**Kick-off: cartridge automation table for dosimeter badges**

Dosimetry services read and erase personal dosimeter badges by hand, one at a time. They want a floor-standing table that takes badges from a cartridge, passes each through a reader and an eraser, and stacks them in a second cartridge. We will sell about 15 a year to such laboratories.

**Badges.** 58 x 23 x 9 mm, 10 g. A 71 mm version weighs 16 g, and changeover by hand is fine. The top has a 13 mm round recess, 18 mm from the middle. One load is at least 50 badges.

**Instruments (bought, fixed).** Reader 18.6 kg, eraser 15.5 kg, each 205 wide, 206 high and 479 mm long. Four 20 mm feet stand at 160 x 335 mm. A motor drawer opens 96 mm. Its nest is then 69 mm ahead of the case, 26 mm right of centre and 112 mm above the feet. The supplier changes the nests for long badges. Mains and USB plug in at the back.

**Targets**
- Floor area within 800 x 1200 mm, height within 1350 mm.
- At most 100 kg with instruments.
- Pick, longest move and place within 3 s.
- Someone leaning on a cartridge's top with 50 N sideways must do no harm.
- Cartridges change without tools. Reserve a place for one more at each station, to be fitted out later.
- 230 V, at most 400 W. Oil-free air at 6 bar is available. Dry, clean room.
- Electrical equipment to EN 60204-1, with emergency stop.
- Parts and assembly under €12,000, without the instruments.

**Making it.** We assemble in house and have a general machine shop. Suppliers cover sheet metal, welding, castings, mouldings, extrusions, printed parts, springs, coatings, circuit boards and automation components.

## Design

**What the numbers ask for**

The payload is tiny: 16 g is 0.16 N. The hard loads come from people and from the stack. Sixty long badges weigh 0.96 kg, or 9.4 N, nearly all of it on the lowest one. I size for 60 instead of 50, so that control badges fit in the same load; that is 540 mm of stack. A 50 N push on the cartridge top, 573 mm above its seat, gives 29 N m at the foot.

**Taking badges from the bottom**

A head that picks from the top of an upright stack must reach down about 540 mm and rise clear again. With the cartridge top near 590 mm above the deck, the raised head would stand over 1.1 m above it. On a 620 mm deck that makes 1.7 m, past the 1350 mm limit. A stack lying down holds its badges on edge, so each would have to be turned flat. In line with an instrument and its open drawer, even 50 badges would use 450 + 479 + 96 = 1,025 mm of the 1200 mm length.

So the stacks stand upright and are worked from below. At the input a pawl pushes the lowest badge through an 11.5 mm gate, too low for two 9 mm badges. At the output a pawl drives each badge up a ramp of about 32 degrees and wedges it under the stack.

**One line for four transfer points**

Both feeders and both open drawers have their transfer points on the same line, 536 mm behind the deck's front edge. The head then needs only sideways travel and lift. A robot arm could reach everything without this, but would take too much of the €12,000.

The four points lie at x = -232, -72, 37 and 202 mm. A rodless air cylinder is simple but naturally stops only at its ends, so I use a toothed belt and a stepper with encoder. Travel is 474 mm for the 434 mm needed.

**Gantry**

Two hardened 16 mm rods lie one above the other, 68 mm apart, so the head's overhang becomes a small push-pull pair on them. The carriage and head weigh about 1.6 kg. Half of that on each rod, over a 572 mm span, bends it 0.05 mm.

The pulley moves 90 mm a turn, so 500 mm/s is 333 rpm. Acceleration at 5 m/s² takes 8 N, and I allow 10 N for seals and cable chain. The motor gives 0.65 N m / 14.3 mm = 45 N at speed. The shaft has its own two 6900 bearings and an Oldham coupling, which keeps belt tension off the motor.

**Head**

A 10 mm cylinder at 6 bar lifts with 47 N and lowers with 39 N over 50 mm. It moves a ground 8 mm stainless tube in two plain bushes; the tube also carries the vacuum. Two 10 mm bellows cups stand 12 mm apart, so they end 11 mm from the badge's middle, just short of its recess at 11.5 mm. The cylinder ends its own stroke, so the badge feels only the bellows.

**Feeders**

The two badge lengths need end positions 6.5 mm apart, which a plain cylinder would get only with movable stops. A 06B chain with an encoder gearmotor can stop anywhere. An acetal shuttle closes the chain and runs in grooves of two aluminium side plates.

Current limiting holds the pawl to 30 N. On the 19.9 mm sprocket radius that is 0.6 N m, against the gearmotor's 0.8 N m. The shaft's two 6900 bearings take the chain pull. A polyethylene guide carries both runs.

**Cartridge and latches**

The tube is four folded channels of 1 mm stainless steel. Tabs set the length of its 25 x 72 mm bore for stitch welding. An extrusion would be neater, but about 17 m a year does not repay a die. An acetal adapter shortens the bore for 58 mm badges and comes out for 71 mm ones.

Under the 50 N push the foot tips about its edge, and the far latches hold at about 58 mm: 29 N m / 0.058 m = 500 N, or 250 N for each of two lugs. The lugs are 1 in 5 wedges, which take up play and do not slide back under load. Two sprung latches on the left are pinched with one hand. The long right latch stays open by a detent, which leaves the other hand for the cartridge.

**Frame and instrument seats**

Legs and rails are sawn aluminium profile, with pinned and screwed steel plates at the joints. The four rails have 1,000 mm² of section and 2.86 m of length, 7.7 kg. The same section in steel adds 15 kg, and the legs would then carry the table past 100 kg.

The instruments stand on two 30 x 25 mm aluminium bars. Half their weight, 167 N, placed wholly at mid-span bends a bar 0.34 mm. Their seats shift 1.5 mm each way to bring the nests under the cups. The back rail sits 62 mm lower than the others, so that the instruments' cords can turn over it.

**Processes for fifteen a year**

Thirty cartridge feet a year do not pay for a mould. The cartridge's foot, cap and lid, its sockets and the latches are therefore sintered PA12, which also allows wedges, pegs and pockets in one piece. Most accurate parts are milled, turned or sawn from aluminium, and the simplest stay plain sawn bars with drilled holes. Box and chassis are folded steel.

Motors, cylinder, valves, bearings, belt, chains, cable chain and most electrical devices are bought.

**Cables, assembly and service**

Head lines rise through the left deck plate and run in a cable chain, bent to a 49 mm radius. The mains cords and the gearmotors' leads lie in lidded ducts below. The electrics hang from a chassis under the table, and its tray comes off downward with only its own earth lead attached.

The frame is built first. Each feeder is built on the bench under its own deck plate and dropped in as a station. Latches, cartridges and instruments follow, then the gantry on dowelled feet, the chassis and the ducts. Last, the seats are aligned and the four points taught.

**Check against the brief**

- Load of 50 badges: met, 60; they take 540 of the 543.5 mm under the stack weight.
- Both badge lengths: to be tested. A lifted long badge passes only 2.5 mm behind the head plate. Pushing one under a full stack is estimated at 17 N with friction of 0.3, but at the whole 30 N limit with 0.5. In that case the current limit must rise; the gearmotor's 0.8 N m allows 40 N.
- Instruments' interfaces: met, with seats at 160 x 335 mm and the transfer points 69 mm ahead of the cases, 112 mm above the feet.
- Floor area and height: met without the guard, 690 x 1080 mm of 800 x 1200 and 1209 mm of 1350.
- Mass: met without the guard, 84 kg of 100.
- Transfer within 3 s: about 2.0 s (four strokes of 0.25 s, 0.97 s of travel), plus vacuum dwell; to be tested.
- 50 N on a cartridge: latch lugs see about 12 MPa. The foot's three screws on the pulled side share up to 29 N m / 0.035 m = 830 N, about 17 MPa on their holes; both to be tested on the sintered foot. The table stays upright: 60 N m against roughly 250 N m.
- Tool-free change: met, three latches drawn by hand free each cartridge.
- Reserved place: missed in part. The space and the rails are there, but no socket. The shuttle's grooves end short of it, and a badge from there cannot pass through the foot of the cartridge behind, so fitting it out also needs new side plates and cartridge feet, and more holes in the deck. Whether these may wait until then is a question for the buyer.
- Supply: met. The 240 W power unit at 90 % efficiency and two 40 VA instruments draw about 350 W. Air is used at 6 bar.
- EN 60204-1: height of the controls met. Under the right rail the mains switch handle would be 0.50 m and the stop button 0.52 m above the floor, where 0.6 m is required. A higher deck would cure it; I kept it low so that full cartridges come off at chest height. Instead, both stand on the right deck plate, whose top is at 0.62 m: the handle is at 620 + 38 = 658 mm and the stop button, which faces the front, at 620 + 24 = 644 mm. Their glands reach down through the plate. The emergency stop cuts all five electric drives and dumps the air through the safety relay. This, earth continuity and insulation are to be tested on each table.
- Cost: not costed; parts, assembly hours and guard must be priced against the €12,000 before release. Tool-free processes, the missing second head axis and standard drives serve it.
- Guard round the gantry: missed, though the brief doesn't name it. It must be clear, with a door interlocked through the safety relay. Its shape round the cartridges and the open drawers has to be worked out, and its price; 16 kg are left for it.

Other trade-offs: at the input point the carriage is 2 mm from its buffer. If the air is dumped, a check valve holds the head, but the vacuum fails and a badge in transit may fall. That stays open: the vacuum line needs a non-return valve, which isn't in the model yet.

Open points, not yet in the model that follows:
- Guard: it holds up release.
- Reserved place: to be answered before deck plates, side plates and feet are ordered.
- Vacuum line: its non-return valve is to be added.

design.py (build123d, millimetres) builds the pieces and their assembly, and ends with product, the parts list, where each made piece names the folder of its shop programs. Part 1 of 5:

FILE: design.py
"""Cartridge automation table for dosimeter badges: two chain feeders, a belt gantry with a vacuum head, a reader and an eraser."""

import math

from build123d import *


X, Y, Z = Vector(1, 0, 0), Vector(0, 1, 0), Vector(0, 0, 1)
SIDES = (-1, 1)

# Metric screws, by their diameter
PITCH = {3: 0.5, 4: 0.7, 5: 0.8, 10: 1.5}
BARREL_PITCH = 0.5  # M4 x 0.5, the thread of barrel sensors
CLEAR = {3: 3.4, 4: 4.5, 5: 5.5}
COUNTERBORE = {3: 6, 4: 8, 5: 10}
SINK_HEAD = {3: 6.72, 4: 8.96, 5: 11.2}  # ISO 10642
CAP_HEAD = {3: 5.5, 4: 7, 5: 8.5}  # ISO 4762
BUTTON_HEAD = {3: 5.7, 4: 7.6, 5: 9.5}  # ISO 7380
KEY = {3: 2, 4: 2.5, 5: 3}
DRILL_POINT = 0.3  # height of a 118 degree point, in diameters

# Table. Heights are measured from the top of the deck, y from its front edge
DECK_HEIGHT = 620
TABLE_W, TABLE_L = 690, 1080
DECK_T, DECK_R, DECK_L = 8, 85, 428
SEAMS, SEAM_GAP = (-84, 186), 0.6
NOTCH_X, NOTCH_Y = 334, 393
TONGUE_L, TONGUE_HALF, TONGUE_LEFT = 477, 86, -284
LEG_R, LEG_T, LEG_FLAT, LEG_WALL, LEG_INNER_WALL = 78, 32, 16, 3, 7
LEG_X, LEG_Y = 258, (88, TABLE_L - LEG_R)
LEG_LIFT, LEG_PORT, LEG_WEB = 5, 65, 16  # levelling foot and its port
LEG_L = DECK_HEIGHT - DECK_T - LEG_LIFT
RAIL_H, RAIL_T, RAIL_WALL, RAIL_SKIN = 72, 30, 7, 3
RAIL_OUT = LEG_R - LEG_T + RAIL_T / 2  # from a leg's centre to the middle of a rail
RAIL_X = LEG_X + RAIL_OUT
RAIL_Z, BACK_RAIL_Z, RAIL_UNDER = -DECK_T - RAIL_H / 2, -106, -DECK_T - RAIL_H
SIDE_L, SIDE_Y = LEG_Y[1] - LEG_Y[0], sum(LEG_Y) / 2
JOINT_T, JOINT_W, JOINT_H, JOINT_HOLES, JOINT_IN_LEG = 4, 46, 56, (32, 40), 8
JOINT_PIN, JOINT_PIN_L = 5, 12  # ISO 8752 spring pins take the joints' shear
FRONT_ROW, SIDE_ROWS, POST_ROWS = 30, (106, 235, 370), (235, 370)
POST_X = (-118, -43, 151, 225)
FRONT_X = (-250, *POST_X)
MEMBER_W, MEMBER_H, MEMBER_L = 30, 25, 2 * RAIL_X + RAIL_T
MEMBER_UNDER = RAIL_UNDER - MEMBER_H
POST_D, HANGER_D, HANGER_L, HANGER_SEAT = 16, 20, 42, 2
BEARER_TOP = RAIL_UNDER - HANGER_L + HANGER_SEAT
BUNDLE_HOLE, LEAD_HOLE = (-163, 414, 18), (-63, 405, 6)  # x, y, diameter
LANE = -71  # where leads and tubes run, between the feeders and the cross members

# Badge, and the line on which the head picks it
BADGE_L, BADGE_W, BADGE_H, LONG_BADGE_L = 58, 23, 9, 71
PICK_Y, FLOOR = 536, 2  # a lifted badge passes 9 mm behind the head plate

# Instruments: 205 x 206 x 479 over plinth, feet, drawer and sockets
READER_X, ERASER_X, CASE_Y = -98, 176, 605
CASE_W, CASE_L, CASE_TOP, CASE_UNDER, PLINTH_W = 192, 420, 96, -92, 205
CASE_FOOT_X, CASE_FOOT_Y, CASE_FOOT_D, SEAT_FLOOR = 80, (35, 370), 20, 10
SEAT_SHIFT, SEAT_WASHER_T = 1.5, 2  # how far an instrument can be set each way, to bring its nest under the cups
BEARER_Y = tuple(CASE_Y + y for y in CASE_FOOT_Y)
DRAWER_W, DRAWER_OUT, DRAWER_TRAVEL, DRAWER_Z, DRAWER_L, NEST_X = 90, 42, 96, (-19, 5), 200, 26

# Gantry, measured from the middle between its rods
GANTRY_Y, GANTRY_Z = 465, 82
ROD_D, ROD_Z, ROD_L = 16, 34, 640
BLOCK_X, BLOCK, BLOCK_H = 311, 50, 110
BLOCK_GROOVES, GROOVE_W, GROOVE_DEEP, BLOCK_SPOT_Y = (-42.5, -22.5, 22.5, 42.5), 1.5, 0.6, -12
WHEEL_ROOM = 27  # between the cheeks of a pulley or sprocket
POCKET_H, POCKET_DEEP, ROD_SCREW_X = 38, 44.5, 12
FOOT_W, FOOT_SCREW_Y = 44, 18
DOWEL_D, DOWEL_L, DOWEL_IN_BLOCK = 5, 50, 8  # ISO 2338
FOOT_H = GANTRY_Z - BLOCK_H / 2 + DECK_T
PLATE_T, PLATE_W, PLATE_HOLES = 10, 48, (33, 83)
PLUG_D, PLUG_T, PAD_T = 34, 3, 6
FLAG_SCREWS, FLAG_Y, FLAG_H, FLAG_L = (-19, -5), (7, 23), 16, 100
BELT_PITCH, PULLEY_TEETH, BELT_W, BELT_BACK = 3, 30, 15, 1.2  # HTD 3M
PULLEY_R = PULLEY_TEETH * BELT_PITCH / (2 * math.pi) - 0.38
NEMA_SIDE, NEMA_HOLES, NEMA_PILOT, STEPPER_L = 56, 47.14, 38.1, 51  # NEMA 23
HOUSING_L, HOUSING_HOLES, HOUSING_RECESS = 38, (26, 44), 17
SHAFT_D, JOURNAL_D, STUB_D, COUPLING_L, FLAT = 12, 10, 8, 22, 0.5
COUPLING_SCREWS = (4, COUPLING_L - 4)
COUPLING_HUB, STUB_L = 8, 7  # each shaft ends 1 mm short of the Oldham coupling's disc
BEARING_D, SEAT_W, FRONT_SEAT, BACK_SEAT = 22, 6, 6.2, 8  # bearing 6900
SEAT_D, JOURNAL_FIT = BEARING_D + 0.01, JOURNAL_D + 0.01  # H7 and m5: the turning ring is the tight one
AXLE_D, AXLE_L, AXLE_HOLES, IDLER_W, AXLE_TAKE_UP = 8, 43, 35, 20, 3
CARRIAGE_X, CARRIAGE_L, CARRIAGE_H, END_PLATE_T = -75, 80, 100, 3
CARRIAGE_GROOVES, ANCHOR_SCREWS = (-19, 28), ((-31, -3), (31, 6))
BUSHING_D, BUSHING_L, CHANNEL_FLOOR = 26, 36, -9  # LME16UU
END_SCREWS, HEAD_SCREWS = ((-19, -24), (-19, 24)), ((-34, -45), (34, -45), (34, 45))  # the head comes off whole
GANTRY_END = BLOCK_X - BLOCK / 2 - PAD_T - CARRIAGE_L / 2 - END_PLATE_T
TRACK_Y, TRACK_W, TRACK_H, TRACK_R, TRACK_LINK = 426, 24, 15, 49, 20  # the cable chain
TRACK_TOP, TRACK_BEND_X, TRACK_ENDS = 152, 92, (-105, -48)
TRACK_SCREWS, BRACKET_SCREWS = (6, 15), (-34, -14)
SENSOR, SENSOR_L, SENSOR_HOLES, ZONE_SENSOR = 8, 40, 20, (18, 17)

# Head, measured from the middle of the carriage
HEAD_W, HEAD_T, HEAD_TOP = 84, 8, 85
HEAD_BACK = BLOCK / 2 + HEAD_T
LIFT = 50
TOOL_X, TOOL_Y, TUBE_D = 3, 51, 8
TUBE_GROUND = TUBE_D - 0.05
CYLINDER_X, CYLINDER_W, CYLINDER_T, CYLINDER_Z = -27, 28, 16, (-10, 86)
CYLINDER_Y = HEAD_BACK + CYLINDER_T / 2
CYLINDER_SCREWS, CYLINDER_PORTS = ((-37, 74), (-17, 4)), (0, 76)
GUIDE_X, GUIDE_Z, GUIDE_SCREWS = (-12, 23), (25, 83), ((-7, 68), (18, 62), (18, 36))
YOKE_Z, YOKE_T, YOKE_W, ROD_TOP = 98, 9, 14, 118
CUP_H, CUP_PITCH, HOLDER_H, HOLDER_W, HOLDER_Y, HOLDER_SOCKET = 14, 12, 20, 14, (-12, 35), 10
CUP_Y = tuple(PICK_Y - GANTRY_Y - TOOL_Y + s * CUP_PITCH / 2 for s in SIDES)
HOLDER_Z = FLOOR + BADGE_H + CUP_H - GANTRY_Z
TUBE_L = YOKE_Z + YOKE_T - (HOLDER_Z + HOLDER_H - HOLDER_SOCKET)

# Stations, measured from the middle of the cartridge
STATION_X, STATION_Y = (-232, 37), 294
PICK = PICK_Y - STATION_Y
SLOT_W, SLOT_START, PAWL_WAY = 24, -190, 12
CHAIN_PITCH, SPROCKET_TEETH, CHAIN_LINKS, CHAIN_Z, CHAIN_W = 9.525, 13, 124, -16, 13.5  # ISO 606 06B-1
SPROCKET_R = CHAIN_PITCH / 2 / math.sin(math.pi / SPROCKET_TEETH)
SPROCKET_Z, DRIVE_Y = CHAIN_Z - SPROCKET_R, -211
IDLER_Y = DRIVE_Y + (CHAIN_LINKS - SPROCKET_TEETH) / 2 * CHAIN_PITCH
CHEEK_T, CHEEK_Y, CHEEK_UNDER = 8, (-241, 337), -58  # the feeder's side plates
CHEEK_X = WHEEL_ROOM / 2 + CHEEK_T / 2
CHEEK_OUT = WHEEL_ROOM / 2 + CHEEK_T
WAY_Z, WAY_W, WAY_DEEP, WAY_Y = -22.5, 5, 3, (-88, 331)  # the shuttle's groove
GUIDE_W, GUIDE_Y, GUIDE_SHOULDER, GUIDE_UNDER, RETURN_Z = 26.6, (-184, 289), -26, -65, (-61, -49)
HANGER_Y, HANGER_X, HANGER_OUT, HOME_Y, PUNCH_Y = 111, 38, 44, 150, 60
GUIDE_SCREW_Y, GUIDE_SCREW_Z, TIE_D, SPIGOT_D, SPIGOT_L = (-160, -20, 265), -35, 12, 8, 3  # the spacers between the side plates
TIE_Y, RETURN_FLOOR = (*GUIDE_SCREW_Y, HANGER_Y), -CHAIN_W / 2 - 1.25
MOUNT_L, MOUNT_WEB, MOUNT_HOLES, GEARBOX_D, GEARBOX_PCD = 37, 5, 49, 36, 28
STROKE_IN, STROKE_OUT = 256, 263
SHUTTLE_Y, SHUTTLE_W, SHUTTLE_FLOOR, PIN_L = (-36, 4), 23, -9, 22
PAWL_W, PAWL_TOP, PAWL_PIVOT, PAWL_SPRING_Y, PAWL_SPRING_Z, PAWL_SWING, PAWL_TOE = 10, 17, (-28, -4.5), -7, (-10, 6), 12, 7
FACE_IN, FACE_OUT = PICK - BADGE_L / 2, PICK + LONG_BADGE_L / 2 + PAWL_TOE + 1  # where the two pawls' strokes end at the back
DRAG_Y = (-20, -20 + CHAIN_PITCH)  # the shuttle's two pins close the chain in place of a connecting link
FACE_PASSING = FACE_IN + sum(DRAG_Y)
STOP_Y = (FACE_IN - STROKE_IN + SHUTTLE_Y[0] - 1.5, FACE_IN + SHUTTLE_Y[1] + 1.5, FACE_OUT - STROKE_OUT - SHUTTLE_Y[1] - 1.5, FACE_OUT - SHUTTLE_Y[0] + 1.5)
CARRIER_X, CARRIER_SCREW_Y, CARRIER_W, CARRIER_H, DEVICE_Y = 86, (-88, 11, 111), 15, 40, (-65, 65)
NOSE_W, NOSE_Y, NOSE_H, NOSE_SCREW_Y = 48, (-234, -182), 24, (-229, -188)  # the white front block
SLEEVE_D, SLEEVE_HEAD, SLEEVE_HEAD_H, SLEEVE_BORE, SLEEVE_L = 6.2, 7.6, 3, 4.2, NOSE_H - 4
STRIP_Y, STRIP_OUT, STRIP_H, STRIP_SCREW_Y, BADGE_WAY = (61, 292), 26, 15, (109, 177), 24.4
SOCKET_Y, SOCKET_OUT, SOCKET_T = (-70, 60.7), 33.7, 4
SOCKET_SCREWS, CARTRIDGE_EYE, SPARE_HOLE = ((20, -64), (24, 56)), (26, 30), (33, -89)
PEG_X, PEG_Y, PEG_D, PEG_H, PEG_TAPER, PEG_TIP = 20, (-46, 44), 7, 16.6, 4, 2.5  # they find the cartridge within 4 mm, before it meets anything else
LAND, LAND_END, RAMP_Y, RAIL_CREST_Y = 12, 2.4, (3, 21.5), 50  # the stack's floor, the ramp up to it and the level rail from it
RAMP_TOP = LAND + 0.6  # the ramp begins under the stack and holds its back end 2 mm above the nose of the next badge
GATE = LAND + BADGE_H + 2.5
SINTER_PLAY = 0.6  # between two sintered pieces

# Latches
LATCH_X, LATCH_W, LATCH_RAIL_L, LATCH_RAIL_H, LATCH_RAIL_Y, LATCH_HOLES = 47.5, 24, 105, 9, (-117.5, -2.5), 60
T_SLOT_W, T_SLOT_Z, T_MOUTH = 20, (3, 7), 16
STOP_W, STOP_L, STOP_H, STOP_SCREW_X, STOP_FLANGE_X = 27, 10, 11, 9, -18
RAIL_END_Y = (LATCH_RAIL_Y[0] - 57.5, LATCH_RAIL_Y[0] + 57.5, LATCH_RAIL_Y[1] + 57.5)
LATCH_TOP, LATCH_TRAVEL, LATCH_PLAY, LUG_L, LUG_X, EAR_X, EAR_TOP = 18, 8, 0.4, 14, 27.8, 33.4, 10.2
CATCH, TAKE_UP, WEDGE_SLOPE, WEDGE_L = 6, 3, 1 / 5, 10  # how far a lug lies over its ear, how much further it can go, and the self-locking wedge of both
FRONT_LATCH, BACK_LATCH, LONG_LATCH = (-52, -15.5), (10.5, 47), (-39, 47)
LONG_TRAVEL = LONG_LATCH[0] - FRONT_LATCH[0] + TAKE_UP
DETENT_Y, DETENT_D, DETENT_SHUT, PIP_H = -10.5, 2.4, (-2, TAKE_UP), 1.6  # the long latch stays open or shut
TONGUE_W, TONGUE_T, TONGUE_REACH = 8, 2.2, 20
KNOB_D, KNOB_Z, LEFT_KNOBS, RIGHT_KNOBS = 13, 28, (-39, 27), (-30, 30)
LEFT_LUGS, RIGHT_LUGS = ((-47, 1, 16), (41, -1, 16)), ((-23, -1, 16), (22, -1, 35))  # each lug's tip, the way it opens, and the length of its ear
SPRING_D, SPRING_SEATS, PAIR_SPRING = 5, (3, 8), (7.2, 13.2)
SPRING_L = sum(SPRING_SEATS) + LATCH_TRAVEL

# Cartridge
BORE_W, BORE_L, SHEET_T, END_LEG = 25, 72, 1, 20
RIB_W, RIB_L = 35, 42
TUBE_Z, RIB_UNDER, RIB_HOLE_END, RIB_HOLE_Y = (18, 581.5), 8, 6.5, 10
TENON_Z, TENON_H, TENON_L, MORTISE_PLAY = range(40, 561, 130), 10, 0.8, 0.2  # tabs on the side channels set the bore's length for welding
FILL_SLOT_W, FILL_SLOT_Z = 22, (25, 565)  # a finger lowers the stack and lifts the weight through it
CURL_W, CURL_R, CURL_LEG = 21, 1.5, 1.5  # the rolled edge at the tube's mouth
CART_FOOT_W, CART_FOOT_Y, CART_FOOT_TOP, WINDOW_W, WINDOW_DEEP = 54, (-58, 52), 22, 20, 2
HOOD_W, HOOD_TOP = (48, 30), 34  # ties the foot's halves together behind the tube
FOOT_WAY = BORE_W - 1  # narrower than the tube, so that a rising badge meets no edge
CAP_W, CAP_L, CAP_Z, CAP_CHIN, CAP_BOSS, CAP_SEAT = 39, 86, (570, 584), (18, 6), 23.5, 21
KEEPER_T, KEEPER_X, KEEPER_Y, KEEPER_WAY = 3, 16.8, (-26, 37), BORE_W - 0.4
CAP_WAY, LID_GROOVE, LID_T = BORE_W + 2 * SHEET_T + 0.5, 29, 2.1
CLICK_Y, CLICK_H, CLICK_W, CLICK_T, CLICK_REACH = 39.8, 1.2, 12, 1.9, 20  # the lid's tongue holds it with about 7 N
ADAPTER_W, ADAPTER_T, ADAPTER_SCREW_Z = 12, 12, (80, 520)
WEIGHT_PLAY, WEIGHT_H, WEIGHT_HEEL, WEIGHT_BROW, WEIGHT_SLOT, WEIGHT_GROOVE = 1.5, 26, (-1, 10.5), 9.5, 13, 6
WEIGHT_L, WEIGHT_FORK, WEIGHT_EYE, WEIGHT_EYE_Z = BORE_L - 2 * WEIGHT_PLAY, BORE_L / 2 - ADAPTER_T - WEIGHT_PLAY, 14, 16
FINGER_X, FINGER_Y, FINGER_Z, FINGER_ROOM = (13.2, 19.5), (24.8, 32.8), (9, 20), (5.4, 21)  # the gate finger, as its socket holds it open
FINGER_PIVOT, FINGER_HUB, FINGER_PIN, FINGER_PIN_L = (21, 9.4), 6.8, 3, 18  # ISO 8752 spring pin
FINGER_SPRING_X, FINGER_SPRING_Z, OPENER_X, OPENER_D, OPENER_W = (17.5, 25.5), 15.2, 15.5, 3.4, 4

# Control box, measured from the middle of its floor
BOX_X, BOX_Y, BOX_W, BOX_L, BOX_H, BOX_T, BOX_R = -161, 345, 234, 330, 168, 1.5, 2
BOX_FLANGE, BOX_SCREW_X, BOX_SCREW_Y = 24, 131, 8
TAB_X, TAB_L, TAB_SCREW = (-50, 10), 18, (-20, 154)
BOX_Z = MEMBER_UNDER - BOX_T - BOX_H
DIN_Y, DIN_L, DIN_SCREW_X, DIN_H = (-90, 45), 216, 102, 7.5  # EN 60715 top-hat rail
BOARD_AT, BOARD_W, BOARD_L, BOARD_HOLES, BOARD_LIFT = (60, 130), 90, 56, (82, 48), 8
BOARD_PLUGS = {"supply": (-28, -20), "control": (19, -20), "motor 1": (-22, 19), "motor 2": (22, 19)}
SENSOR_BOX_T, MANIFOLD_T, SENSOR_ROWS, PORT_Y, PLUG_L = 36, 40, (-27, -9), range(-36, 37, 18), 20
CORNER_W, CORNER_Z, CORNER_GAP, RIVET_X, RIVET_Z = 18, (6, 154), 0.1, 106, (50, 135)  # the front wall is riveted to tabs of the side walls
LIP_H, LIP_PLAY = 12, 0.3  # its top edge bears on a lip of the chassis
INLET_AT, LAN_AT, PORT_AT, PORT_D = (-30, 118), (15, 118), ((-80, 48), (40, 48)), 40
GLAND_AT, GLAND_D = ((92, 62), (92, 30)), 16  # M16 x 1.5, for the cords of the mains switch
CHASSIS_EARTH, BOX_EARTH, FRAME_EARTH_X = (-95, 115), (60, -60), 45
VENT_Y, VENT_Z, VENT_W, VENT_H = range(-130, -20, 12), (45, 115), 4, 40
AIR_X, AIR_HOLES = 215, 70  # at the table's right edge
MAINS_SWITCH_AT, MAINS_SWITCH_HOLES, SWITCH_GLANDS = (300, 302), 54, [(x, 0, 20) for x in (-28, -55)]  # on the right deck plate, more than 0.6 m above the floor
STOP_BUTTON_AT, STOP_BUTTON_HOLES, STOP_GLAND = (250, 70), 94, (-54, 0, 20)  # on the same plate, in front of all that moves
GLAND_HOLE = 22  # the glands of both reach down through the deck
DUCT_X, DUCT, DUCT_Y = -280, 40, (580, 990)
DUCT_WALL, DUCT_SLOT, DUCT_PITCH = 1.5, 9, 25
LONG_DUCT_X, LONG_DUCT_Y, CROSS_DUCT_X = 10, (205, 510), (31, 235)  # under the cross members
CLIP_Y, CLIP_BORE, CLIP_REACH = 548, 11, 15  # holds the stepper's leads to the left rail

# ---------------------------------------------------------------- features

HOLES = []  # each hole that has been drawn, for the drill lists


def span(x, y, z, mode=Mode.ADD):
    """A block between two values of x, y and z."""
    with Locations((sum(x) / 2, sum(y) / 2, sum(z) / 2)):
        Box(*(abs(b - a) for a, b in (x, y, z)), mode=mode)


def across(width):
    return -width / 2, width / 2


def grid(a, b):
    return [(i * a / 2, j * b / 2) for i in SIDES for j in SIDES]


def peg(at, way, d, length, mode=Mode.ADD):
    with Locations(Plane(at, z_dir=way)):
        Cylinder(d / 2, length, align=(Align.CENTER, Align.CENTER, Align.MIN), mode=mode)


def turned(outline, points=((0, 0, 0),), way=Z, mode=Mode.ADD):
    """An outline of (radius, distance) revolved about an axis through each point."""
    solid = Solid.revolve(Face(Wire.make_polygon([(r, 0, z) for r, z in outline])), 360, Axis.Z)
    with Locations(*[Plane(p, z_dir=way) for p in points]):
        add(solid, mode=mode)


def prism(face, plane, start, end, mode=Mode.ADD):
    """A sketch on a plane, extruded from start to end along the plane's normal."""
    extrude(plane.offset(start) * face, end - start, dir=plane.z_dir, mode=mode)


def outline(points, radius=0):
    with BuildSketch() as s:
        with BuildLine():
            Polyline(*points, close=True)
        make_face()
        if radius:
            fillet(s.vertices(), radius)
    return s.sketch


def oblong(a, b, radius=0):
    return outline([(a[0], b[0]), (a[1], b[0]), (a[1], b[1]), (a[0], b[1])], radius)


def slot(a, b, width):
    with BuildSketch() as s:
        SlotCenterPoint((Vector(a) + Vector(b)) / 2, b, width)
    return s.sketch


FRONT = Plane((0, 0, 0), x_dir=X, z_dir=-Y)  # sketches in x and z; its normal points to the front


def hole(points, way, wall, **sizes):
    turned([(0, 0), *wall], points, way, Mode.SUBTRACT)
    HOLES.extend({"at": Vector(p), "way": way, **sizes} for p in points)


def bottom(d, depth, through):
    return [(d / 2, depth), (0, depth + (0 if through else DRILL_POINT * d))]


def drilled(points, way, d, depth, through=True):
    hole(points, way, [(d / 2, 0), *bottom(d, depth, through)], d=d, depth=depth, through=through)


def tapped(points, way, m, depth, through=False, fine=None):
    pitch = fine or PITCH[m]
    core, deep = round(m - pitch, 2), depth + (0 if through else 3 * pitch)
    end = bottom(m, depth, True) if through else [(m / 2, depth), (core / 2, depth), *bottom(core, deep, False)]
    hole(points, way, [(m / 2, 0), *end], d=core, depth=deep, through=through, tap=m, tap_depth=depth, pitch=pitch)


def reamed(points, way, d, depth, through=True):
    pilot, lead = round(d - (0.5 if d > 13 else 0.2), 1), 0.5 if d > 6 else 0.3
    end = bottom(d, depth, True) if through else [(d / 2, depth), (pilot / 2, depth), *bottom(pilot, depth + 1, False)]
    hole(points, way, [(d / 2 + lead, 0), (d / 2, lead), *end], d=pilot, depth=depth + (not through), through=through, ream=d, ream_depth=depth, sink=d + 2 * lead)


def countersunk(points, way, m, depth):
    d, head = CLEAR[m], SINK_HEAD[m]
    hole(points, way, [(head / 2, 0), (d / 2, (head - d) / 2), *bottom(d, depth, True)], d=d, depth=depth, through=True, sink=head)


def counterbored(points, way, m, depth, recess):
    d, wide = CLEAR[m], COUNTERBORE[m]
    hole(points, way, [(wide / 2, 0), (wide / 2, recess), (d / 2, recess), *bottom(d, depth, True)], d=d, depth=depth, through=True, recess=(wide, recess))


def bored(points, way, d, depth, through=False):
    """A bored seat with a flat floor and a lead-in."""
    hole(points, way, [(d / 2 + 0.5, 0), (d / 2, 0.5), *bottom(d, depth, True)], bore=d, depth=depth, through=through, sink=d + 1)


def lead_in(points, way, d):
    """A chamfer at the mouth of a bore."""
    hole(points, way, [(d / 2 + 0.5, 0), (d / 2 - 0.5, 1), (0, 1)], sink=d + 1)


def dimpled(points, way, d):
    hole(points, way, [(d / 2, 0), (0, d / 2)], sink=d)


def flat_bottomed(points, way, d, depth):
    hole(points, way, [(d / 2, 0), *bottom(d, depth, True)], recess=(d, depth))


def hexagon(flats):
    with BuildSketch() as s:
        RegularPolygon(flats / 2, 6, major_radius=False)
    return s.sketch


def channel(width, height, t, r):
    """A bent U: outside width and height, standing on y = 0."""
    with BuildSketch() as s:
        with Locations((0, height + r)):
            RectangleRounded(width, 2 * (height + r), r + t)
            RectangleRounded(width - 2 * t, 2 * (height + r - t), r, mode=Mode.SUBTRACT)
        with Locations((0, height)):
            Rectangle(width, 3 * height, align=(Align.CENTER, Align.MIN), mode=Mode.SUBTRACT)
    return s.sketch


# ---------------------------------------------------------------- frame and deck


def leg_voids(grow=0):
    """The leg's two chambers."""
    inner = LEG_R - LEG_T + LEG_INNER_WALL - grow
    with BuildSketch() as s:
        Circle(LEG_R - LEG_WALL + grow)
        with Locations((LEG_WALL - grow, LEG_WALL - grow)):
            Rectangle(LEG_R, LEG_R, align=Align.MIN, mode=Mode.INTERSECT)
        RectangleRounded(2 * inner, 2 * inner, inner - LEG_FLAT, mode=Mode.SUBTRACT)
        Rectangle(3 * LEG_R, LEG_WEB - 2 * grow, rotation=45, mode=Mode.SUBTRACT)
        fillet([v for v in s.vertices() if abs(min(v.X, v.Y) - LEG_FLAT) > 0.01], 2 + grow)
    return s.sketch


def leg_outline():
    inner = LEG_R - LEG_T
    with BuildSketch() as s:
        Circle(LEG_R)
        Rectangle(LEG_R, LEG_R, align=Align.MIN, mode=Mode.INTERSECT)
        RectangleRounded(2 * inner, 2 * inner, inner - LEG_FLAT, mode=Mode.SUBTRACT)
        fillet([v for v in s.vertices() if min(v.X, v.Y) < 0.01], 0.8)
    return s.sketch


PORT_XY = (LEG_PORT * math.cos(math.radians(45)),) * 2


def make_leg():
    """Quarter-round table profile; its top is z = 0. It is drilled for a rail at either height."""
    pins = [z + DECK_T for z in (RAIL_Z, BACK_RAIL_Z)]
    rows = [z + dz for z in pins for dz in across(JOINT_HOLES[1])]
    with BuildPart() as p:
        extrude(leg_outline(), -LEG_L)
        extrude(leg_voids(), -LEG_L, mode=Mode.SUBTRACT)
        peg((*PORT_XY, 0), -Z, 10 - PITCH[10], LEG_L, Mode.SUBTRACT)
        tapped([(*PORT_XY, -LEG_L)], Z, 10, 30)
        tapped([(LEG_R - LEG_T, JOINT_IN_LEG, z) for z in rows], X, 5, LEG_INNER_WALL, True)
        tapped([(JOINT_IN_LEG, LEG_R - LEG_T, z) for z in rows], Y, 5, LEG_INNER_WALL, True)
        drilled([(LEG_R - LEG_T, JOINT_IN_LEG, z) for z in pins], X, JOINT_PIN, LEG_INNER_WALL)
        drilled([(JOINT_IN_LEG, LEG_R - LEG_T, z) for z in pins], Y, JOINT_PIN, LEG_INNER_WALL)
    return p.part


def make_leg_cap():
    with BuildPart() as p:
        extrude(leg_outline(), 3)
        chamfer(p.edges().group_by(Axis.Z)[-1], 0.5)
        extrude(leg_voids(-0.3), -10)
        extrude(leg_voids(-1.8), -10, mode=Mode.SUBTRACT)
    return p.part


def rail_section():
    """Hollow table profile with thick walls for threads; +x is the inside of the table."""
    with BuildSketch() as s:
        RectangleRounded(RAIL_T, RAIL_H, 1)
        with Locations(((RAIL_SKIN - RAIL_WALL) / 2, 0)):
            RectangleRounded(RAIL_T - RAIL_WALL - RAIL_SKIN, RAIL_H - 2 * RAIL_WALL, 2, mode=Mode.SUBTRACT)
    return s.sketch


FOOT_SCREW_X = RAIL_X + 2 - BLOCK_X


def rail(length, top=(), under=(), inside=(), gantry=None):
    """A rail along x with its inside toward +y. The gantry's screws pass right through it."""
    ends, out = length / 2 + JOINT_IN_LEG - JOINT_HOLES[0], RAIL_X - BLOCK_X - FOOT_SCREW_X
    with BuildPart() as p:
        prism(rail_section(), Plane.YZ, *across(length))
        tapped([(x, RAIL_T / 2, z) for x, z in grid(2 * ends, JOINT_HOLES[1])], -Y, 5, RAIL_WALL, True)
        drilled([(x, RAIL_T / 2, 0) for x in across(2 * ends)], -Y, JOINT_PIN, RAIL_WALL)
        if top:
            tapped([(x, y, RAIL_H / 2) for x, y in top], -Z, 5, RAIL_WALL, True)
        if under:
            tapped([(x, 0, -RAIL_H / 2) for x in under], Z, 5, RAIL_WALL, True)
        if inside:
            tapped([(x, RAIL_T / 2, 0) for x in inside], -Y, 5, RAIL_WALL, True)
        if gantry:
            reamed([(gantry, out, RAIL_H / 2)], -Z, DOWEL_D + 0.03, RAIL_WALL)
            for s in SIDES:
                drilled([(gantry + x, out, s * RAIL_H / 2) for x in across(2 * FOOT_SCREW_Y)], -Z * s, CLEAR[5], RAIL_WALL)
    return p.part


def make_front_rail():
    return rail(2 * LEG_X, top=[(x, FRONT_ROW - LEG_Y[0] + RAIL_OUT) for x in FRONT_X])


def make_back_rail():
    return rail(2 * LEG_X)


def side_rail(side, inside=()):
    along = lambda *ys: [side * (y - SIDE_Y) for y in ys]
    return rail(SIDE_L, [(x, 0) for x in along(*SIDE_ROWS)], along(*POST_ROWS, *BEARER_Y), along(*inside), *along(GANTRY_Y))


def make_left_rail():
    return side_rail(-1, inside=[CLIP_Y - CLIP_REACH])


def make_right_rail():
    return side_rail(1)


def make_joint_plate():
    with BuildPart() as p:
        with BuildSketch():
            RectangleRounded(JOINT_W, JOINT_H, 4)
            with GridLocations(*JOINT_HOLES, 2, 2):
                Circle(CLEAR[5] / 2, mode=Mode.SUBTRACT)
        extrude(amount=JOINT_T)
        drilled([(x, 0, JOINT_T) for x in across(JOINT_HOLES[0])], -Z, JOINT_PIN, JOINT_T)
    return p.part


def make_cross_member():
    """Carries the deck posts above, the control box, the ducts and the air unit below; its top is z = 0."""
    with BuildPart() as p:
        span(across(MEMBER_L), across(MEMBER_W), (-MEMBER_H, 0))
        drilled([(x, 0, -MEMBER_H) for x in across(2 * RAIL_X)], Z, CLEAR[5], MEMBER_H)
        counterbored([(x, 0, -MEMBER_H) for x in POST_X], Z, 5, MEMBER_H, 5.5)
        tapped([(BOX_X + x, y, -MEMBER_H) for x, y in grid(2 * BOX_SCREW_X, 2 * BOX_SCREW_Y)], Z, 5, 12)
        tapped([(x, 0, -MEMBER_H) for x in (LONG_DUCT_X, FRAME_EARTH_X, *[AIR_X + x for x in across(AIR_HOLES)])], Z, 5, 12)
    return p.part


SEAT_X = [x + s * CASE_FOOT_X for x in (READER_X, ERASER_X) for s in SIDES]


def make_bearer():
    with BuildPart() as p:
        span(across(MEMBER_L), across(MEMBER_W), (-MEMBER_H, 0))
        drilled([(x, 0, 0) for x in across(2 * RAIL_X)], -Z, CLEAR[5], MEMBER_H)
        flat_bottomed([(x, 0, 0) for x in across(2 * RAIL_X)], -Z, HANGER_D + 0.2, HANGER_SEAT)
        drilled([(x, 0, 0) for x in SEAT_X], -Z, 5 + 2 * SEAT_SHIFT, MEMBER_H)
    return p.part


def spacer(d, bore, length, edge=0.5):
    with BuildPart() as p:
        peg((0, 0, 0), Z, d, length)
        chamfer(p.edges().filter_by(GeomType.CIRCLE), edge)
        peg((0, 0, 0), Z, bore, length, Mode.SUBTRACT)
    return p.part


def make_deck_post():
    with BuildPart() as p:
        peg((0, 0, 0), Z, POST_D, RAIL_H)
        chamfer(p.edges().filter_by(GeomType.CIRCLE), 0.5)
        tapped([(0, 0, 0)], Z, 5, 14)
        tapped([(0, 0, RAIL_H)], -Z, 5, 14)
    return p.part


def make_hanger():
    return spacer(HANGER_D, CLEAR[5], HANGER_L)


SEAT_OUT, SEAT_H, SEAT_BORE = 28, SEAT_FLOOR + 5, CASE_FOOT_D + 0.2


def make_instrument_seat():
    """A cup for an instrument's foot. It is screwed down from below once the instrument is aligned."""
    with BuildPart() as p:
        peg((0, 0, 0), Z, SEAT_OUT, SEAT_H)
        chamfer(p.edges().filter_by(GeomType.CIRCLE), 0.5)
        turned([(0, SEAT_FLOOR), (SEAT_BORE / 2, SEAT_FLOOR), (SEAT_BORE / 2, SEAT_H - 1), (SEAT_BORE / 2 + 1, SEAT_H), (0, SEAT_H)], mode=Mode.SUBTRACT)
        tapped([(0, 0, 0)], Z, 5, SEAT_FLOOR, True)
    return p.part


DECK_SCREWS = [(x, FRONT_ROW) for x in FRONT_X] + [(s * RAIL_X, y) for s in SIDES for y in SIDE_ROWS] + [(x, y) for x in POST_X for y in POST_ROWS]
RAIL_SCREWS = [(s * LATCH_X, y + dy) for s in SIDES for y in LATCH_RAIL_Y for dy in across(LATCH_HOLES)]
STOP_SCREWS = [(s * (LATCH_X + STOP_SCREW_X), y) for y in RAIL_END_Y for s in SIDES]
FLANGE_SCREWS = [(s * (LATCH_X + STOP_FLANGE_X), RAIL_END_Y[0]) for s in SIDES]
SOCKET_HOLES = [(s * x, y) for s in SIDES for x, y in SOCKET_SCREWS]
UPPER_SCREWS = [(s * HANGER_X, HANGER_Y) for s in SIDES] + [(CARRIER_X, y) for y in CARRIER_SCREW_Y]
POST_SCREWS = [(TRACK_ENDS[1] + x, TRACK_Y) for x in (5.5, 15.5)]
CONTROL_SCREWS = [(MAINS_SWITCH_AT[0], MAINS_SWITCH_AT[1] + y) for y in across(MAINS_SWITCH_HOLES)] + [(STOP_BUTTON_AT[0] + x, STOP_BUTTON_AT[1]) for x in across(STOP_BUTTON_HOLES)]
CONTROL_GLANDS = [(MAINS_SWITCH_AT[0] + x, MAINS_SWITCH_AT[1], GLAND_HOLE) for x, _, _ in SWITCH_GLANDS] + [(STOP_BUTTON_AT[0], STOP_BUTTON_AT[1] - STOP_GLAND[0], GLAND_HOLE)]


def deck(x0, x1, station=None):
    """The deck between two values of x; its top is z = 0."""
    half = TABLE_W / 2
    with BuildPart() as p:
        with BuildSketch() as s:
            add(oblong((-half, half), (0, NOTCH_Y)))
            fillet(s.vertices().group_by(Axis.Y)[0], DECK_R)
            add(oblong(across(2 * NOTCH_X), (NOTCH_Y, DECK_L)))
            if station:
                add(oblong((max(station - TONGUE_HALF, TONGUE_LEFT), station + TONGUE_HALF), (DECK_L, TONGUE_L)))
                add(oblong([station + x for x in across(SLOT_W)], (STATION_Y + SLOT_START, TABLE_L), 6), mode=Mode.SUBTRACT)
            inside = [v for v in s.vertices() if (round(v.Y) == DECK_L and abs(v.X) < NOTCH_X - 1) or (round(v.Y) == NOTCH_Y and abs(v.X) < half - 1)]
            fillet(inside, 3.5)
            add(oblong((x0, x1), (0, TABLE_L)), mode=Mode.INTERSECT)
        extrude(amount=-DECK_T)
        countersunk([(x, y, 0) for x, y in DECK_SCREWS if x0 < x < x1], -Z, 5, DECK_T)
        if station:
            here = lambda points: [(station + x, STATION_Y + y, 0) for x, y in points]
            counterbored(here(UPPER_SCREWS), -Z, 5, DECK_T, 5)
            drilled(here((s * CHEEK_X, y) for s in SIDES for y in (*NOSE_SCREW_Y, *STRIP_SCREW_Y)), -Z, CLEAR[4], DECK_T)
            drilled(here((s * SPARE_HOLE[0], SPARE_HOLE[1]) for s in SIDES), -Z, CLEAR[4], DECK_T)
            tapped(here([*RAIL_SCREWS, *STOP_SCREWS, *FLANGE_SCREWS, *SOCKET_HOLES, (-LATCH_X, LATCH_RAIL_Y[1])]), -Z, 3, DECK_T, True)
            tapped(here([(-CARTRIDGE_EYE[0], CARTRIDGE_EYE[1])]), -Z, 4, DECK_T, True, BARREL_PITCH)
        for x, y, d in (BUNDLE_HOLE, LEAD_HOLE, *CONTROL_GLANDS, *[(*at, CLEAR[4]) for at in POST_SCREWS]):
            if x0 < x < x1:
                drilled([(x, y, 0)], -Z, d, DECK_T)
        for x, y in CONTROL_SCREWS:
            if x0 < x < x1:
                tapped([(x, y, 0)], -Z, 5, DECK_T, True)
        if x0 < BUNDLE_HOLE[0] < x1:
            lead_in([(*BUNDLE_HOLE[:2], 0)], -Z, BUNDLE_HOLE[2])
    return p.part


def make_left_deck():
    return deck(-TABLE_W, SEAMS[0] - SEAM_GAP / 2, STATION_X[0])


def make_middle_deck():
    return deck(SEAMS[0] + SEAM_GAP / 2, SEAMS[1] - SEAM_GAP / 2, STATION_X[1])


def make_right_deck():
    return deck(SEAMS[1] + SEAM_GAP / 2, TABLE_W)


# ---------------------------------------------------------------- gantry

FLAG_SCREW_Y = sum(FLAG_Y) / 2


def grooves(length, heights):
    for z in heights:
        span(across(length), (-BLOCK / 2, -BLOCK / 2 + GROOVE_DEEP), [z + dz for dz in across(GROOVE_W)], Mode.SUBTRACT)


def end_block(side, flag):
    """What both end blocks have: grooves across the front, the pulley's pocket, the rods' seats with their set screws, and threads above and below."""
    inner = -side * BLOCK / 2
    Box(BLOCK, BLOCK, BLOCK_H)
    grooves(BLOCK, BLOCK_GROOVES)
    drilled([(0, BLOCK_SPOT_Y, BLOCK_H / 2)], -Z, 5, 2, False)
    prism(oblong(across(WHEEL_ROOM), across(POCKET_H), 6.5), Plane.YZ, *sorted((inner, inner + side * POCKET_DEEP)), Mode.SUBTRACT)
    reamed([(inner, 0, z) for z in across(2 * ROD_Z)], X * side, ROD_D, ROD_L / 2 - BLOCK_X + BLOCK / 2 + 0.5, False)
    tapped([(-side * ROD_SCREW_X, BLOCK / 2, z) for z in across(2 * ROD_Z)], -Y, 5, BLOCK / 2 - ROD_D / 2 + 1, True)
    tapped([(side * FOOT_SCREW_X, y, -BLOCK_H / 2) for y in across(2 * FOOT_SCREW_Y)], Z, 5, 14.5)
    reamed([(side * FOOT_SCREW_X, 0, -BLOCK_H / 2)], Z, DOWEL_D + 0.03, DOWEL_IN_BLOCK + 0.5, False)
    tapped([(x, FLAG_SCREW_Y, BLOCK_H / 2) for x in flag], -Z, 4, 10.5)


def make_drive_block():
    with BuildPart() as p:
        end_block(-1, FLAG_SCREWS)
        bored([(0, BLOCK / 2, 0)], -Y, SEAT_D, BLOCK, True)
        lead_in([(0, -BLOCK / 2, 0)], Y, SEAT_D)
        tapped([(x, -BLOCK / 2, z) for x, z in grid(*PLATE_HOLES)], Y, 4, 11.5)
        tapped([(x, BLOCK / 2, z) for x, z in grid(*HOUSING_HOLES)], -Y, 4, 11)
    return p.part


def axle_slot():
    return slot((-AXLE_TAKE_UP, 0), (AXLE_TAKE_UP, 0), AXLE_D + 0.1)


def make_idler_block():
    with BuildPart() as p:
        end_block(1, FLAG_SCREWS)
        bored([(0, -BLOCK / 2, 0)], Y, PLUG_D, PLUG_T)
        prism(axle_slot(), FRONT, *across(BLOCK), Mode.SUBTRACT)
        counterbored([(BLOCK / 2, y, 0) for y in across(AXLE_HOLES)], -X, 4, BLOCK / 2 - AXLE_TAKE_UP, 4.5)
    return p.part


def make_gantry_foot():
    with BuildPart() as p:
        span((BLOCK / 2 - FOOT_W, BLOCK / 2), across(BLOCK), (-FOOT_H, 0))
        drilled([(FOOT_SCREW_X, y, 0) for y in across(2 * FOOT_SCREW_Y)], -Z, CLEAR[5], FOOT_H)
        reamed([(FOOT_SCREW_X, 0, 0)], -Z, DOWEL_D - 0.02, FOOT_H)  # press fit
    return p.part


def make_front_plate():
    """Shuts in the drive shaft's front bearing; its back is y = 0."""
    with BuildPart() as p:
        span(across(PLATE_W), (-PLATE_T, 0), (-BLOCK_H / 2 - FOOT_H + 0.5, BLOCK_H / 2 - 2))
        countersunk([(x, -PLATE_T, z) for x, z in grid(*PLATE_HOLES)], Y, 4, PLATE_T)
        flat_bottomed([(0, 0, 0)], -Y, 18, 1)
    return p.part


def make_motor_housing():
    """Its spigot centres it in the drive block and holds the back bearing; NEMA 23 face."""
    with BuildPart() as p:
        prism(oblong(across(NEMA_SIDE), across(NEMA_SIDE), 4), FRONT, -HOUSING_L, 0)
        peg((0, 0, 0), -Y, BEARING_D - 0.04, BACK_SEAT - SEAT_W - 0.2)
        bored([(0, HOUSING_L, 0)], -Y, NEMA_PILOT, 2)
        flat_bottomed([(0, HOUSING_L, 0)], -Y, 24, HOUSING_L - 1)
        drilled([(0, HOUSING_L, 0)], -Y, 18, HOUSING_L + 2)
        counterbored([(x, HOUSING_L, z) for x, z in grid(*HOUSING_HOLES)], -Y, 4, HOUSING_L, HOUSING_RECESS)
        tapped([(x, HOUSING_L, z) for x, z in grid(NEMA_HOLES, NEMA_HOLES)], -Y, 4, 9)
        drilled([(NEMA_SIDE / 2, 2 + y, 0) for y in COUPLING_SCREWS], -X, 6, NEMA_SIDE / 2 - 11)
    return p.part


def shaft_steps(front, back, stub):
    """(diameter, from, to): journal, wheel seat, journal and the coupling's stub, about the middle of the wheel."""
    return [(JOURNAL_FIT, -front - SEAT_W, -front), (SHAFT_D - 0.02, -front, back), (JOURNAL_FIT, back, stub), (STUB_D - 0.02, stub, stub + STUB_L)]


def shaft_outline(steps):
    (d0, a0, a1), (d1, _, a2), (d2, _, a3), (d3, _, a4) = steps
    return [(d0 / 2 - 0.4, a0), (d0 / 2, a0 + 0.4), (d0 / 2, a1), (d1 / 2 - 0.3, a1), (d1 / 2, a1 + 0.3), (d1 / 2, a2 - 0.3), (d1 / 2 - 0.3, a2), (d2 / 2, a2),
            (d2 / 2, a3 - 0.4), (d2 / 2 - 0.4, a3), (d3 / 2, a3), (d3 / 2, a4 - 0.4), (d3 / 2 - 0.4, a4)]


def shaft(steps, wheel_screw):
    """A drive shaft along z, with a flat toward +x for each set screw."""
    points = shaft_outline(steps)
    with BuildPart() as p:
        turned([(0, points[0][1]), *points, (0, points[-1][1])])
        span((SHAFT_D / 2 - FLAT, SHAFT_D), across(SHAFT_D), (wheel_screw - 3.5, wheel_screw + 3.5), Mode.SUBTRACT)
        span((STUB_D / 2 - FLAT, STUB_D), across(STUB_D), (steps[3][1] + 1, steps[3][2]), Mode.SUBTRACT)
    return p.part


GANTRY_SHAFT = shaft_steps(BLOCK / 2 - FRONT_SEAT, BLOCK / 2 - BACK_SEAT, BLOCK / 2 + 2)
FEEDER_SHAFT = shaft_steps(WHEEL_ROOM / 2, WHEEL_ROOM / 2, CHEEK_OUT + 2)
SPROCKET_SCREW = 8


def make_gantry_shaft():
    return shaft(GANTRY_SHAFT, 0)


def make_feeder_shaft():
    return shaft(FEEDER_SHAFT, SPROCKET_SCREW)


def make_idler_axle():
    """Two screws through its ends draw it along its slots."""
    with BuildPart() as p:
        peg((0, 0, -AXLE_L / 2), Z, AXLE_D - 0.02, AXLE_L)
        chamfer(p.edges().filter_by(GeomType.CIRCLE), 0.4)
        tapped([(AXLE_D / 2, 0, z) for z in across(AXLE_HOLES)], -X, 4, AXLE_D, True)
    return p.part


IDLER_SPACER = (10.4, 8.2, (WHEEL_ROOM - IDLER_W) / 2 - 0.2)
BUSHING_SPACER = (BUSHING_D - 1, ROD_D + 3, CARRIAGE_L - 2 * BUSHING_L - 0.2)


def make_idler_spacer():
    return spacer(*IDLER_SPACER, 0.2)


def make_bushing_spacer():
    return spacer(*BUSHING_SPACER)


def make_buffer_pad():
    """Ends the carriage's travel and covers the pulley's pocket."""
    with BuildPart() as p:
        with BuildSketch():
            RectangleRounded(44, 48, 3)
            with GridLocations(0, 2 * PULLEY_R + BELT_BACK, 1, 2):
                RectangleRounded(BELT_W + 4, 6, 1, mode=Mode.SUBTRACT)
            Circle(3.5, mode=Mode.SUBTRACT)  # a key reaches the pulley's set screw through here
        extrude(amount=PAD_T)
    return p.part


def make_zone_flag():
    """The carriage's sensor sees its arm while the head is over the eraser."""
    with BuildPart() as p:
        prism(oblong((-BLOCK / 2, 1), FLAG_Y, 1.5), Plane.XY, 0, FLAG_H)
        span((-BLOCK / 2 - FLAG_L, -BLOCK / 2 + 2), [ZONE_SENSOR[1] + y for y in across(SENSOR)], (6, 12))
        drilled([(x, FLAG_SCREW_Y, FLAG_H) for x in FLAG_SCREWS], -Z, CLEAR[4], FLAG_H)
    return p.part


HOME_SENSOR = (26, 11, 6)


def make_sensor_holder():
    with BuildPart() as p:
        prism(oblong((-BLOCK / 2, 1), FLAG_Y, 1.5), Plane.XY, 0, FLAG_H)
        span((0, 48), (HOME_SENSOR[1] + SENSOR / 2, FLAG_Y[1]), (1, FLAG_H))
        drilled([(x, FLAG_SCREW_Y, FLAG_H) for x in FLAG_SCREWS], -Z, CLEAR[4], FLAG_H)
        drilled([(HOME_SENSOR[0] + x, FLAG_Y[1], HOME_SENSOR[2]) for x in across(SENSOR_HOLES)], -Y, 2.3, SENSOR)
    return p.part

def make_carriage():
    with BuildPart() as p:
        Box(CARRIAGE_L, BLOCK, CARRIAGE_H)
        span(across(CARRIAGE_L), (CHANNEL_FLOOR, BLOCK / 2), across(POCKET_H), Mode.SUBTRACT)
        grooves(CARRIAGE_L, CARRIAGE_GROOVES)
        bored([(CARRIAGE_L / 2, 0, z) for z in across(2 * ROD_Z)], -X, BUSHING_D, CARRIAGE_L, True)
        lead_in([(-CARRIAGE_L / 2, 0, z) for z in across(2 * ROD_Z)], X, BUSHING_D)
        for s in SIDES:
            tapped([(s * CARRIAGE_L / 2, y, z) for y, z in END_SCREWS], -X * s, 3, 8)
        tapped([(x, -BLOCK / 2, z) for x, z in ANCHOR_SCREWS], Y, 4, BLOCK / 2 + CHANNEL_FLOOR, True)
        tapped([(x, BLOCK / 2, z) for x, z in HEAD_SCREWS], -Y, 4, 10)
        tapped([(x, -17, CARRIAGE_H / 2) for x in BRACKET_SCREWS], -Z, 3, 8.5)
        tapped([(ZONE_SENSOR[0] + x, ZONE_SENSOR[1], CARRIAGE_H / 2) for x in across(SENSOR_HOLES)], -Z, 3, 7)
    return p.part


def make_end_plate():
    """Keeps the ball bushings in the carriage."""
    with BuildPart() as p:
        with BuildSketch():
            RectangleRounded(BLOCK, CARRIAGE_H, 1)
            with GridLocations(0, 2 * ROD_Z, 1, 2):
                Circle(ROD_D / 2 + 1, mode=Mode.SUBTRACT)
            add(oblong((CHANNEL_FLOOR, BLOCK), across(POCKET_H - 2), 2), mode=Mode.SUBTRACT)
        extrude(amount=END_PLATE_T)
        countersunk([(y, z, END_PLATE_T) for y, z in END_SCREWS], -Z, 3, END_PLATE_T)
    return p.part


ANCHOR_BACK = 12


def make_belt_anchor():
    """Both ends of the belt lie in its toothed pocket, which the carriage shuts."""
    half, pocket = CARRIAGE_L / 2 - 2, (CHANNEL_FLOOR, BELT_W / 2 + 0.5)
    with BuildPart() as p:
        span((-half, half), (CHANNEL_FLOOR, ANCHOR_BACK), (-9, POCKET_H / 2 - 0.3))
        span((-half, half), pocket, (PULLEY_R, PULLEY_R + BELT_BACK + 0.35), Mode.SUBTRACT)
        with Locations((0, sum(pocket) / 2, PULLEY_R - 0.35)), GridLocations(BELT_PITCH, 0, 2 * math.ceil(half / BELT_PITCH), 1):
            Cylinder(1.05, pocket[1] - pocket[0], rotation=(90, 0, 0), mode=Mode.SUBTRACT)
            Box(2.1, pocket[1] - pocket[0], 1, align=(Align.CENTER, Align.CENTER, Align.MIN), mode=Mode.SUBTRACT)
        drilled([(x, ANCHOR_BACK, z) for x, z in ANCHOR_SCREWS], -Y, CLEAR[4], ANCHOR_BACK - CHANNEL_FLOOR)
    return p.part


BRACKET_H, BRACKET_WING = TRACK_TOP - TRACK_H / 2 - GANTRY_Z - CARRIAGE_H / 2, 6.5
CHAIN_POST_H = TRACK_TOP - 2 * TRACK_R - TRACK_H / 2


def make_chain_bracket():
    """Stands on the carriage and carries the cable chain's moving end."""
    wide, front = (-39, -9), TRACK_Y - GANTRY_Y - TRACK_W / 2
    with BuildPart() as p:
        span(wide, (-24, -10), (0, BRACKET_H))
        span(wide, (front, -24), (BRACKET_H - BRACKET_WING, BRACKET_H))
        counterbored([(x, -17, BRACKET_H) for x in BRACKET_SCREWS], -Z, 3, BRACKET_H, 3.5)
        tapped([(TRACK_ENDS[0] - CARRIAGE_X + x, TRACK_Y - GANTRY_Y, BRACKET_H) for x in TRACK_SCREWS], -Z, 3, BRACKET_WING, True)
    return p.part


def make_chain_post():
    with BuildPart() as p:
        span((0, TRACK_W - 2), across(TRACK_W - 2), (0, CHAIN_POST_H))
        tapped([(x - TRACK_ENDS[1], 0, 0) for x, _ in POST_SCREWS], Z, 4, 10)
        tapped([(x, 0, CHAIN_POST_H) for x in TRACK_SCREWS], -Z, 3, 8)
    return p.part


# ---------------------------------------------------------------- head

HEAD_HOLE = (29, 57, 6)


def make_head_plate():
    with BuildPart() as p:
        span(across(HEAD_W), (BLOCK / 2, HEAD_BACK), (-CARRIAGE_H / 2, HEAD_TOP))
        counterbored([(x, HEAD_BACK, z) for x, z in HEAD_SCREWS], -Y, 4, HEAD_T, 4.5)
        tapped([(x, HEAD_BACK, z) for x, z in CYLINDER_SCREWS], -Y, 3, HEAD_T, True)
        tapped([(x, HEAD_BACK, z) for x, z in GUIDE_SCREWS], -Y, 4, HEAD_T, True)
        drilled([(HEAD_HOLE[0], HEAD_BACK, HEAD_HOLE[1])], -Y, HEAD_HOLE[2], HEAD_T)
    return p.part


GUIDE_BACK = TOOL_Y + 10


def make_guide_block():
    with BuildPart() as p:
        span(GUIDE_X, (HEAD_BACK, GUIDE_BACK), GUIDE_Z)
        reamed([(TOOL_X, TOOL_Y, GUIDE_Z[1])], -Z, 10, GUIDE_Z[1] - GUIDE_Z[0])
        drilled([(x, GUIDE_BACK, z) for x, z in GUIDE_SCREWS], -Y, CLEAR[4], GUIDE_BACK - HEAD_BACK)
    return p.part


def make_lift_tube():
    """Guides the cups and carries their vacuum."""
    with BuildPart() as p:
        peg((0, 0, 0), Z, TUBE_GROUND, TUBE_L)
        peg((0, 0, 0), Z, TUBE_D - 4, TUBE_L, Mode.SUBTRACT)
        tapped([(0, 0, TUBE_L)], -Z, 5, 7)
    return p.part


YOKE_ARM = Vector(TOOL_X - CYLINDER_X, TOOL_Y - CYLINDER_Y)
YOKE_ANGLE = math.degrees(math.atan2(YOKE_ARM.Y, YOKE_ARM.X))


def make_yoke():
    """Joins the piston rod, at the origin, to the lift tube."""
    with BuildPart() as p:
        prism(oblong((-6, YOKE_ARM.length + 10), across(YOKE_W), 2), Plane.XY, 0, YOKE_T)
        drilled([(0, 0, YOKE_T)], -Z, CLEAR[4], YOKE_T)
        drilled([(YOKE_ARM.length, 0, YOKE_T)], -Z, TUBE_D, YOKE_T)
        tapped([(YOKE_ARM.length + 10, 0, YOKE_T / 2)], -X, 4, 7, True)
    return p.part


AIR_WAY_Z = 6.8


def make_cup_holder():
    """A cross bore, plugged at its mouth, leads the vacuum from the tube to both cups."""
    with BuildPart() as p:
        span(across(HOLDER_W), HOLDER_Y, (0, HOLDER_H))
        flat_bottomed([(0, 0, HOLDER_H)], -Z, TUBE_D, HOLDER_SOCKET)
        drilled([(0, 0, HOLDER_H)], -Z, 2.5, HOLDER_H - AIR_WAY_Z - 0.2, False)
        tapped([(0, y, 0) for y in CUP_Y], Z, 5, 5)
        tapped([(0, HOLDER_Y[1], AIR_WAY_Z)], -Y, 4, 5.5)
        drilled([(0, HOLDER_Y[1], AIR_WAY_Z)], -Y, 4 - PITCH[4], HOLDER_Y[1] + 2, False)
        tapped([(0, HOLDER_Y[0], HOLDER_H - HOLDER_SOCKET / 2)], Y, 4, -HOLDER_Y[0] - TUBE_D / 2 + 1, True)
    return p.part
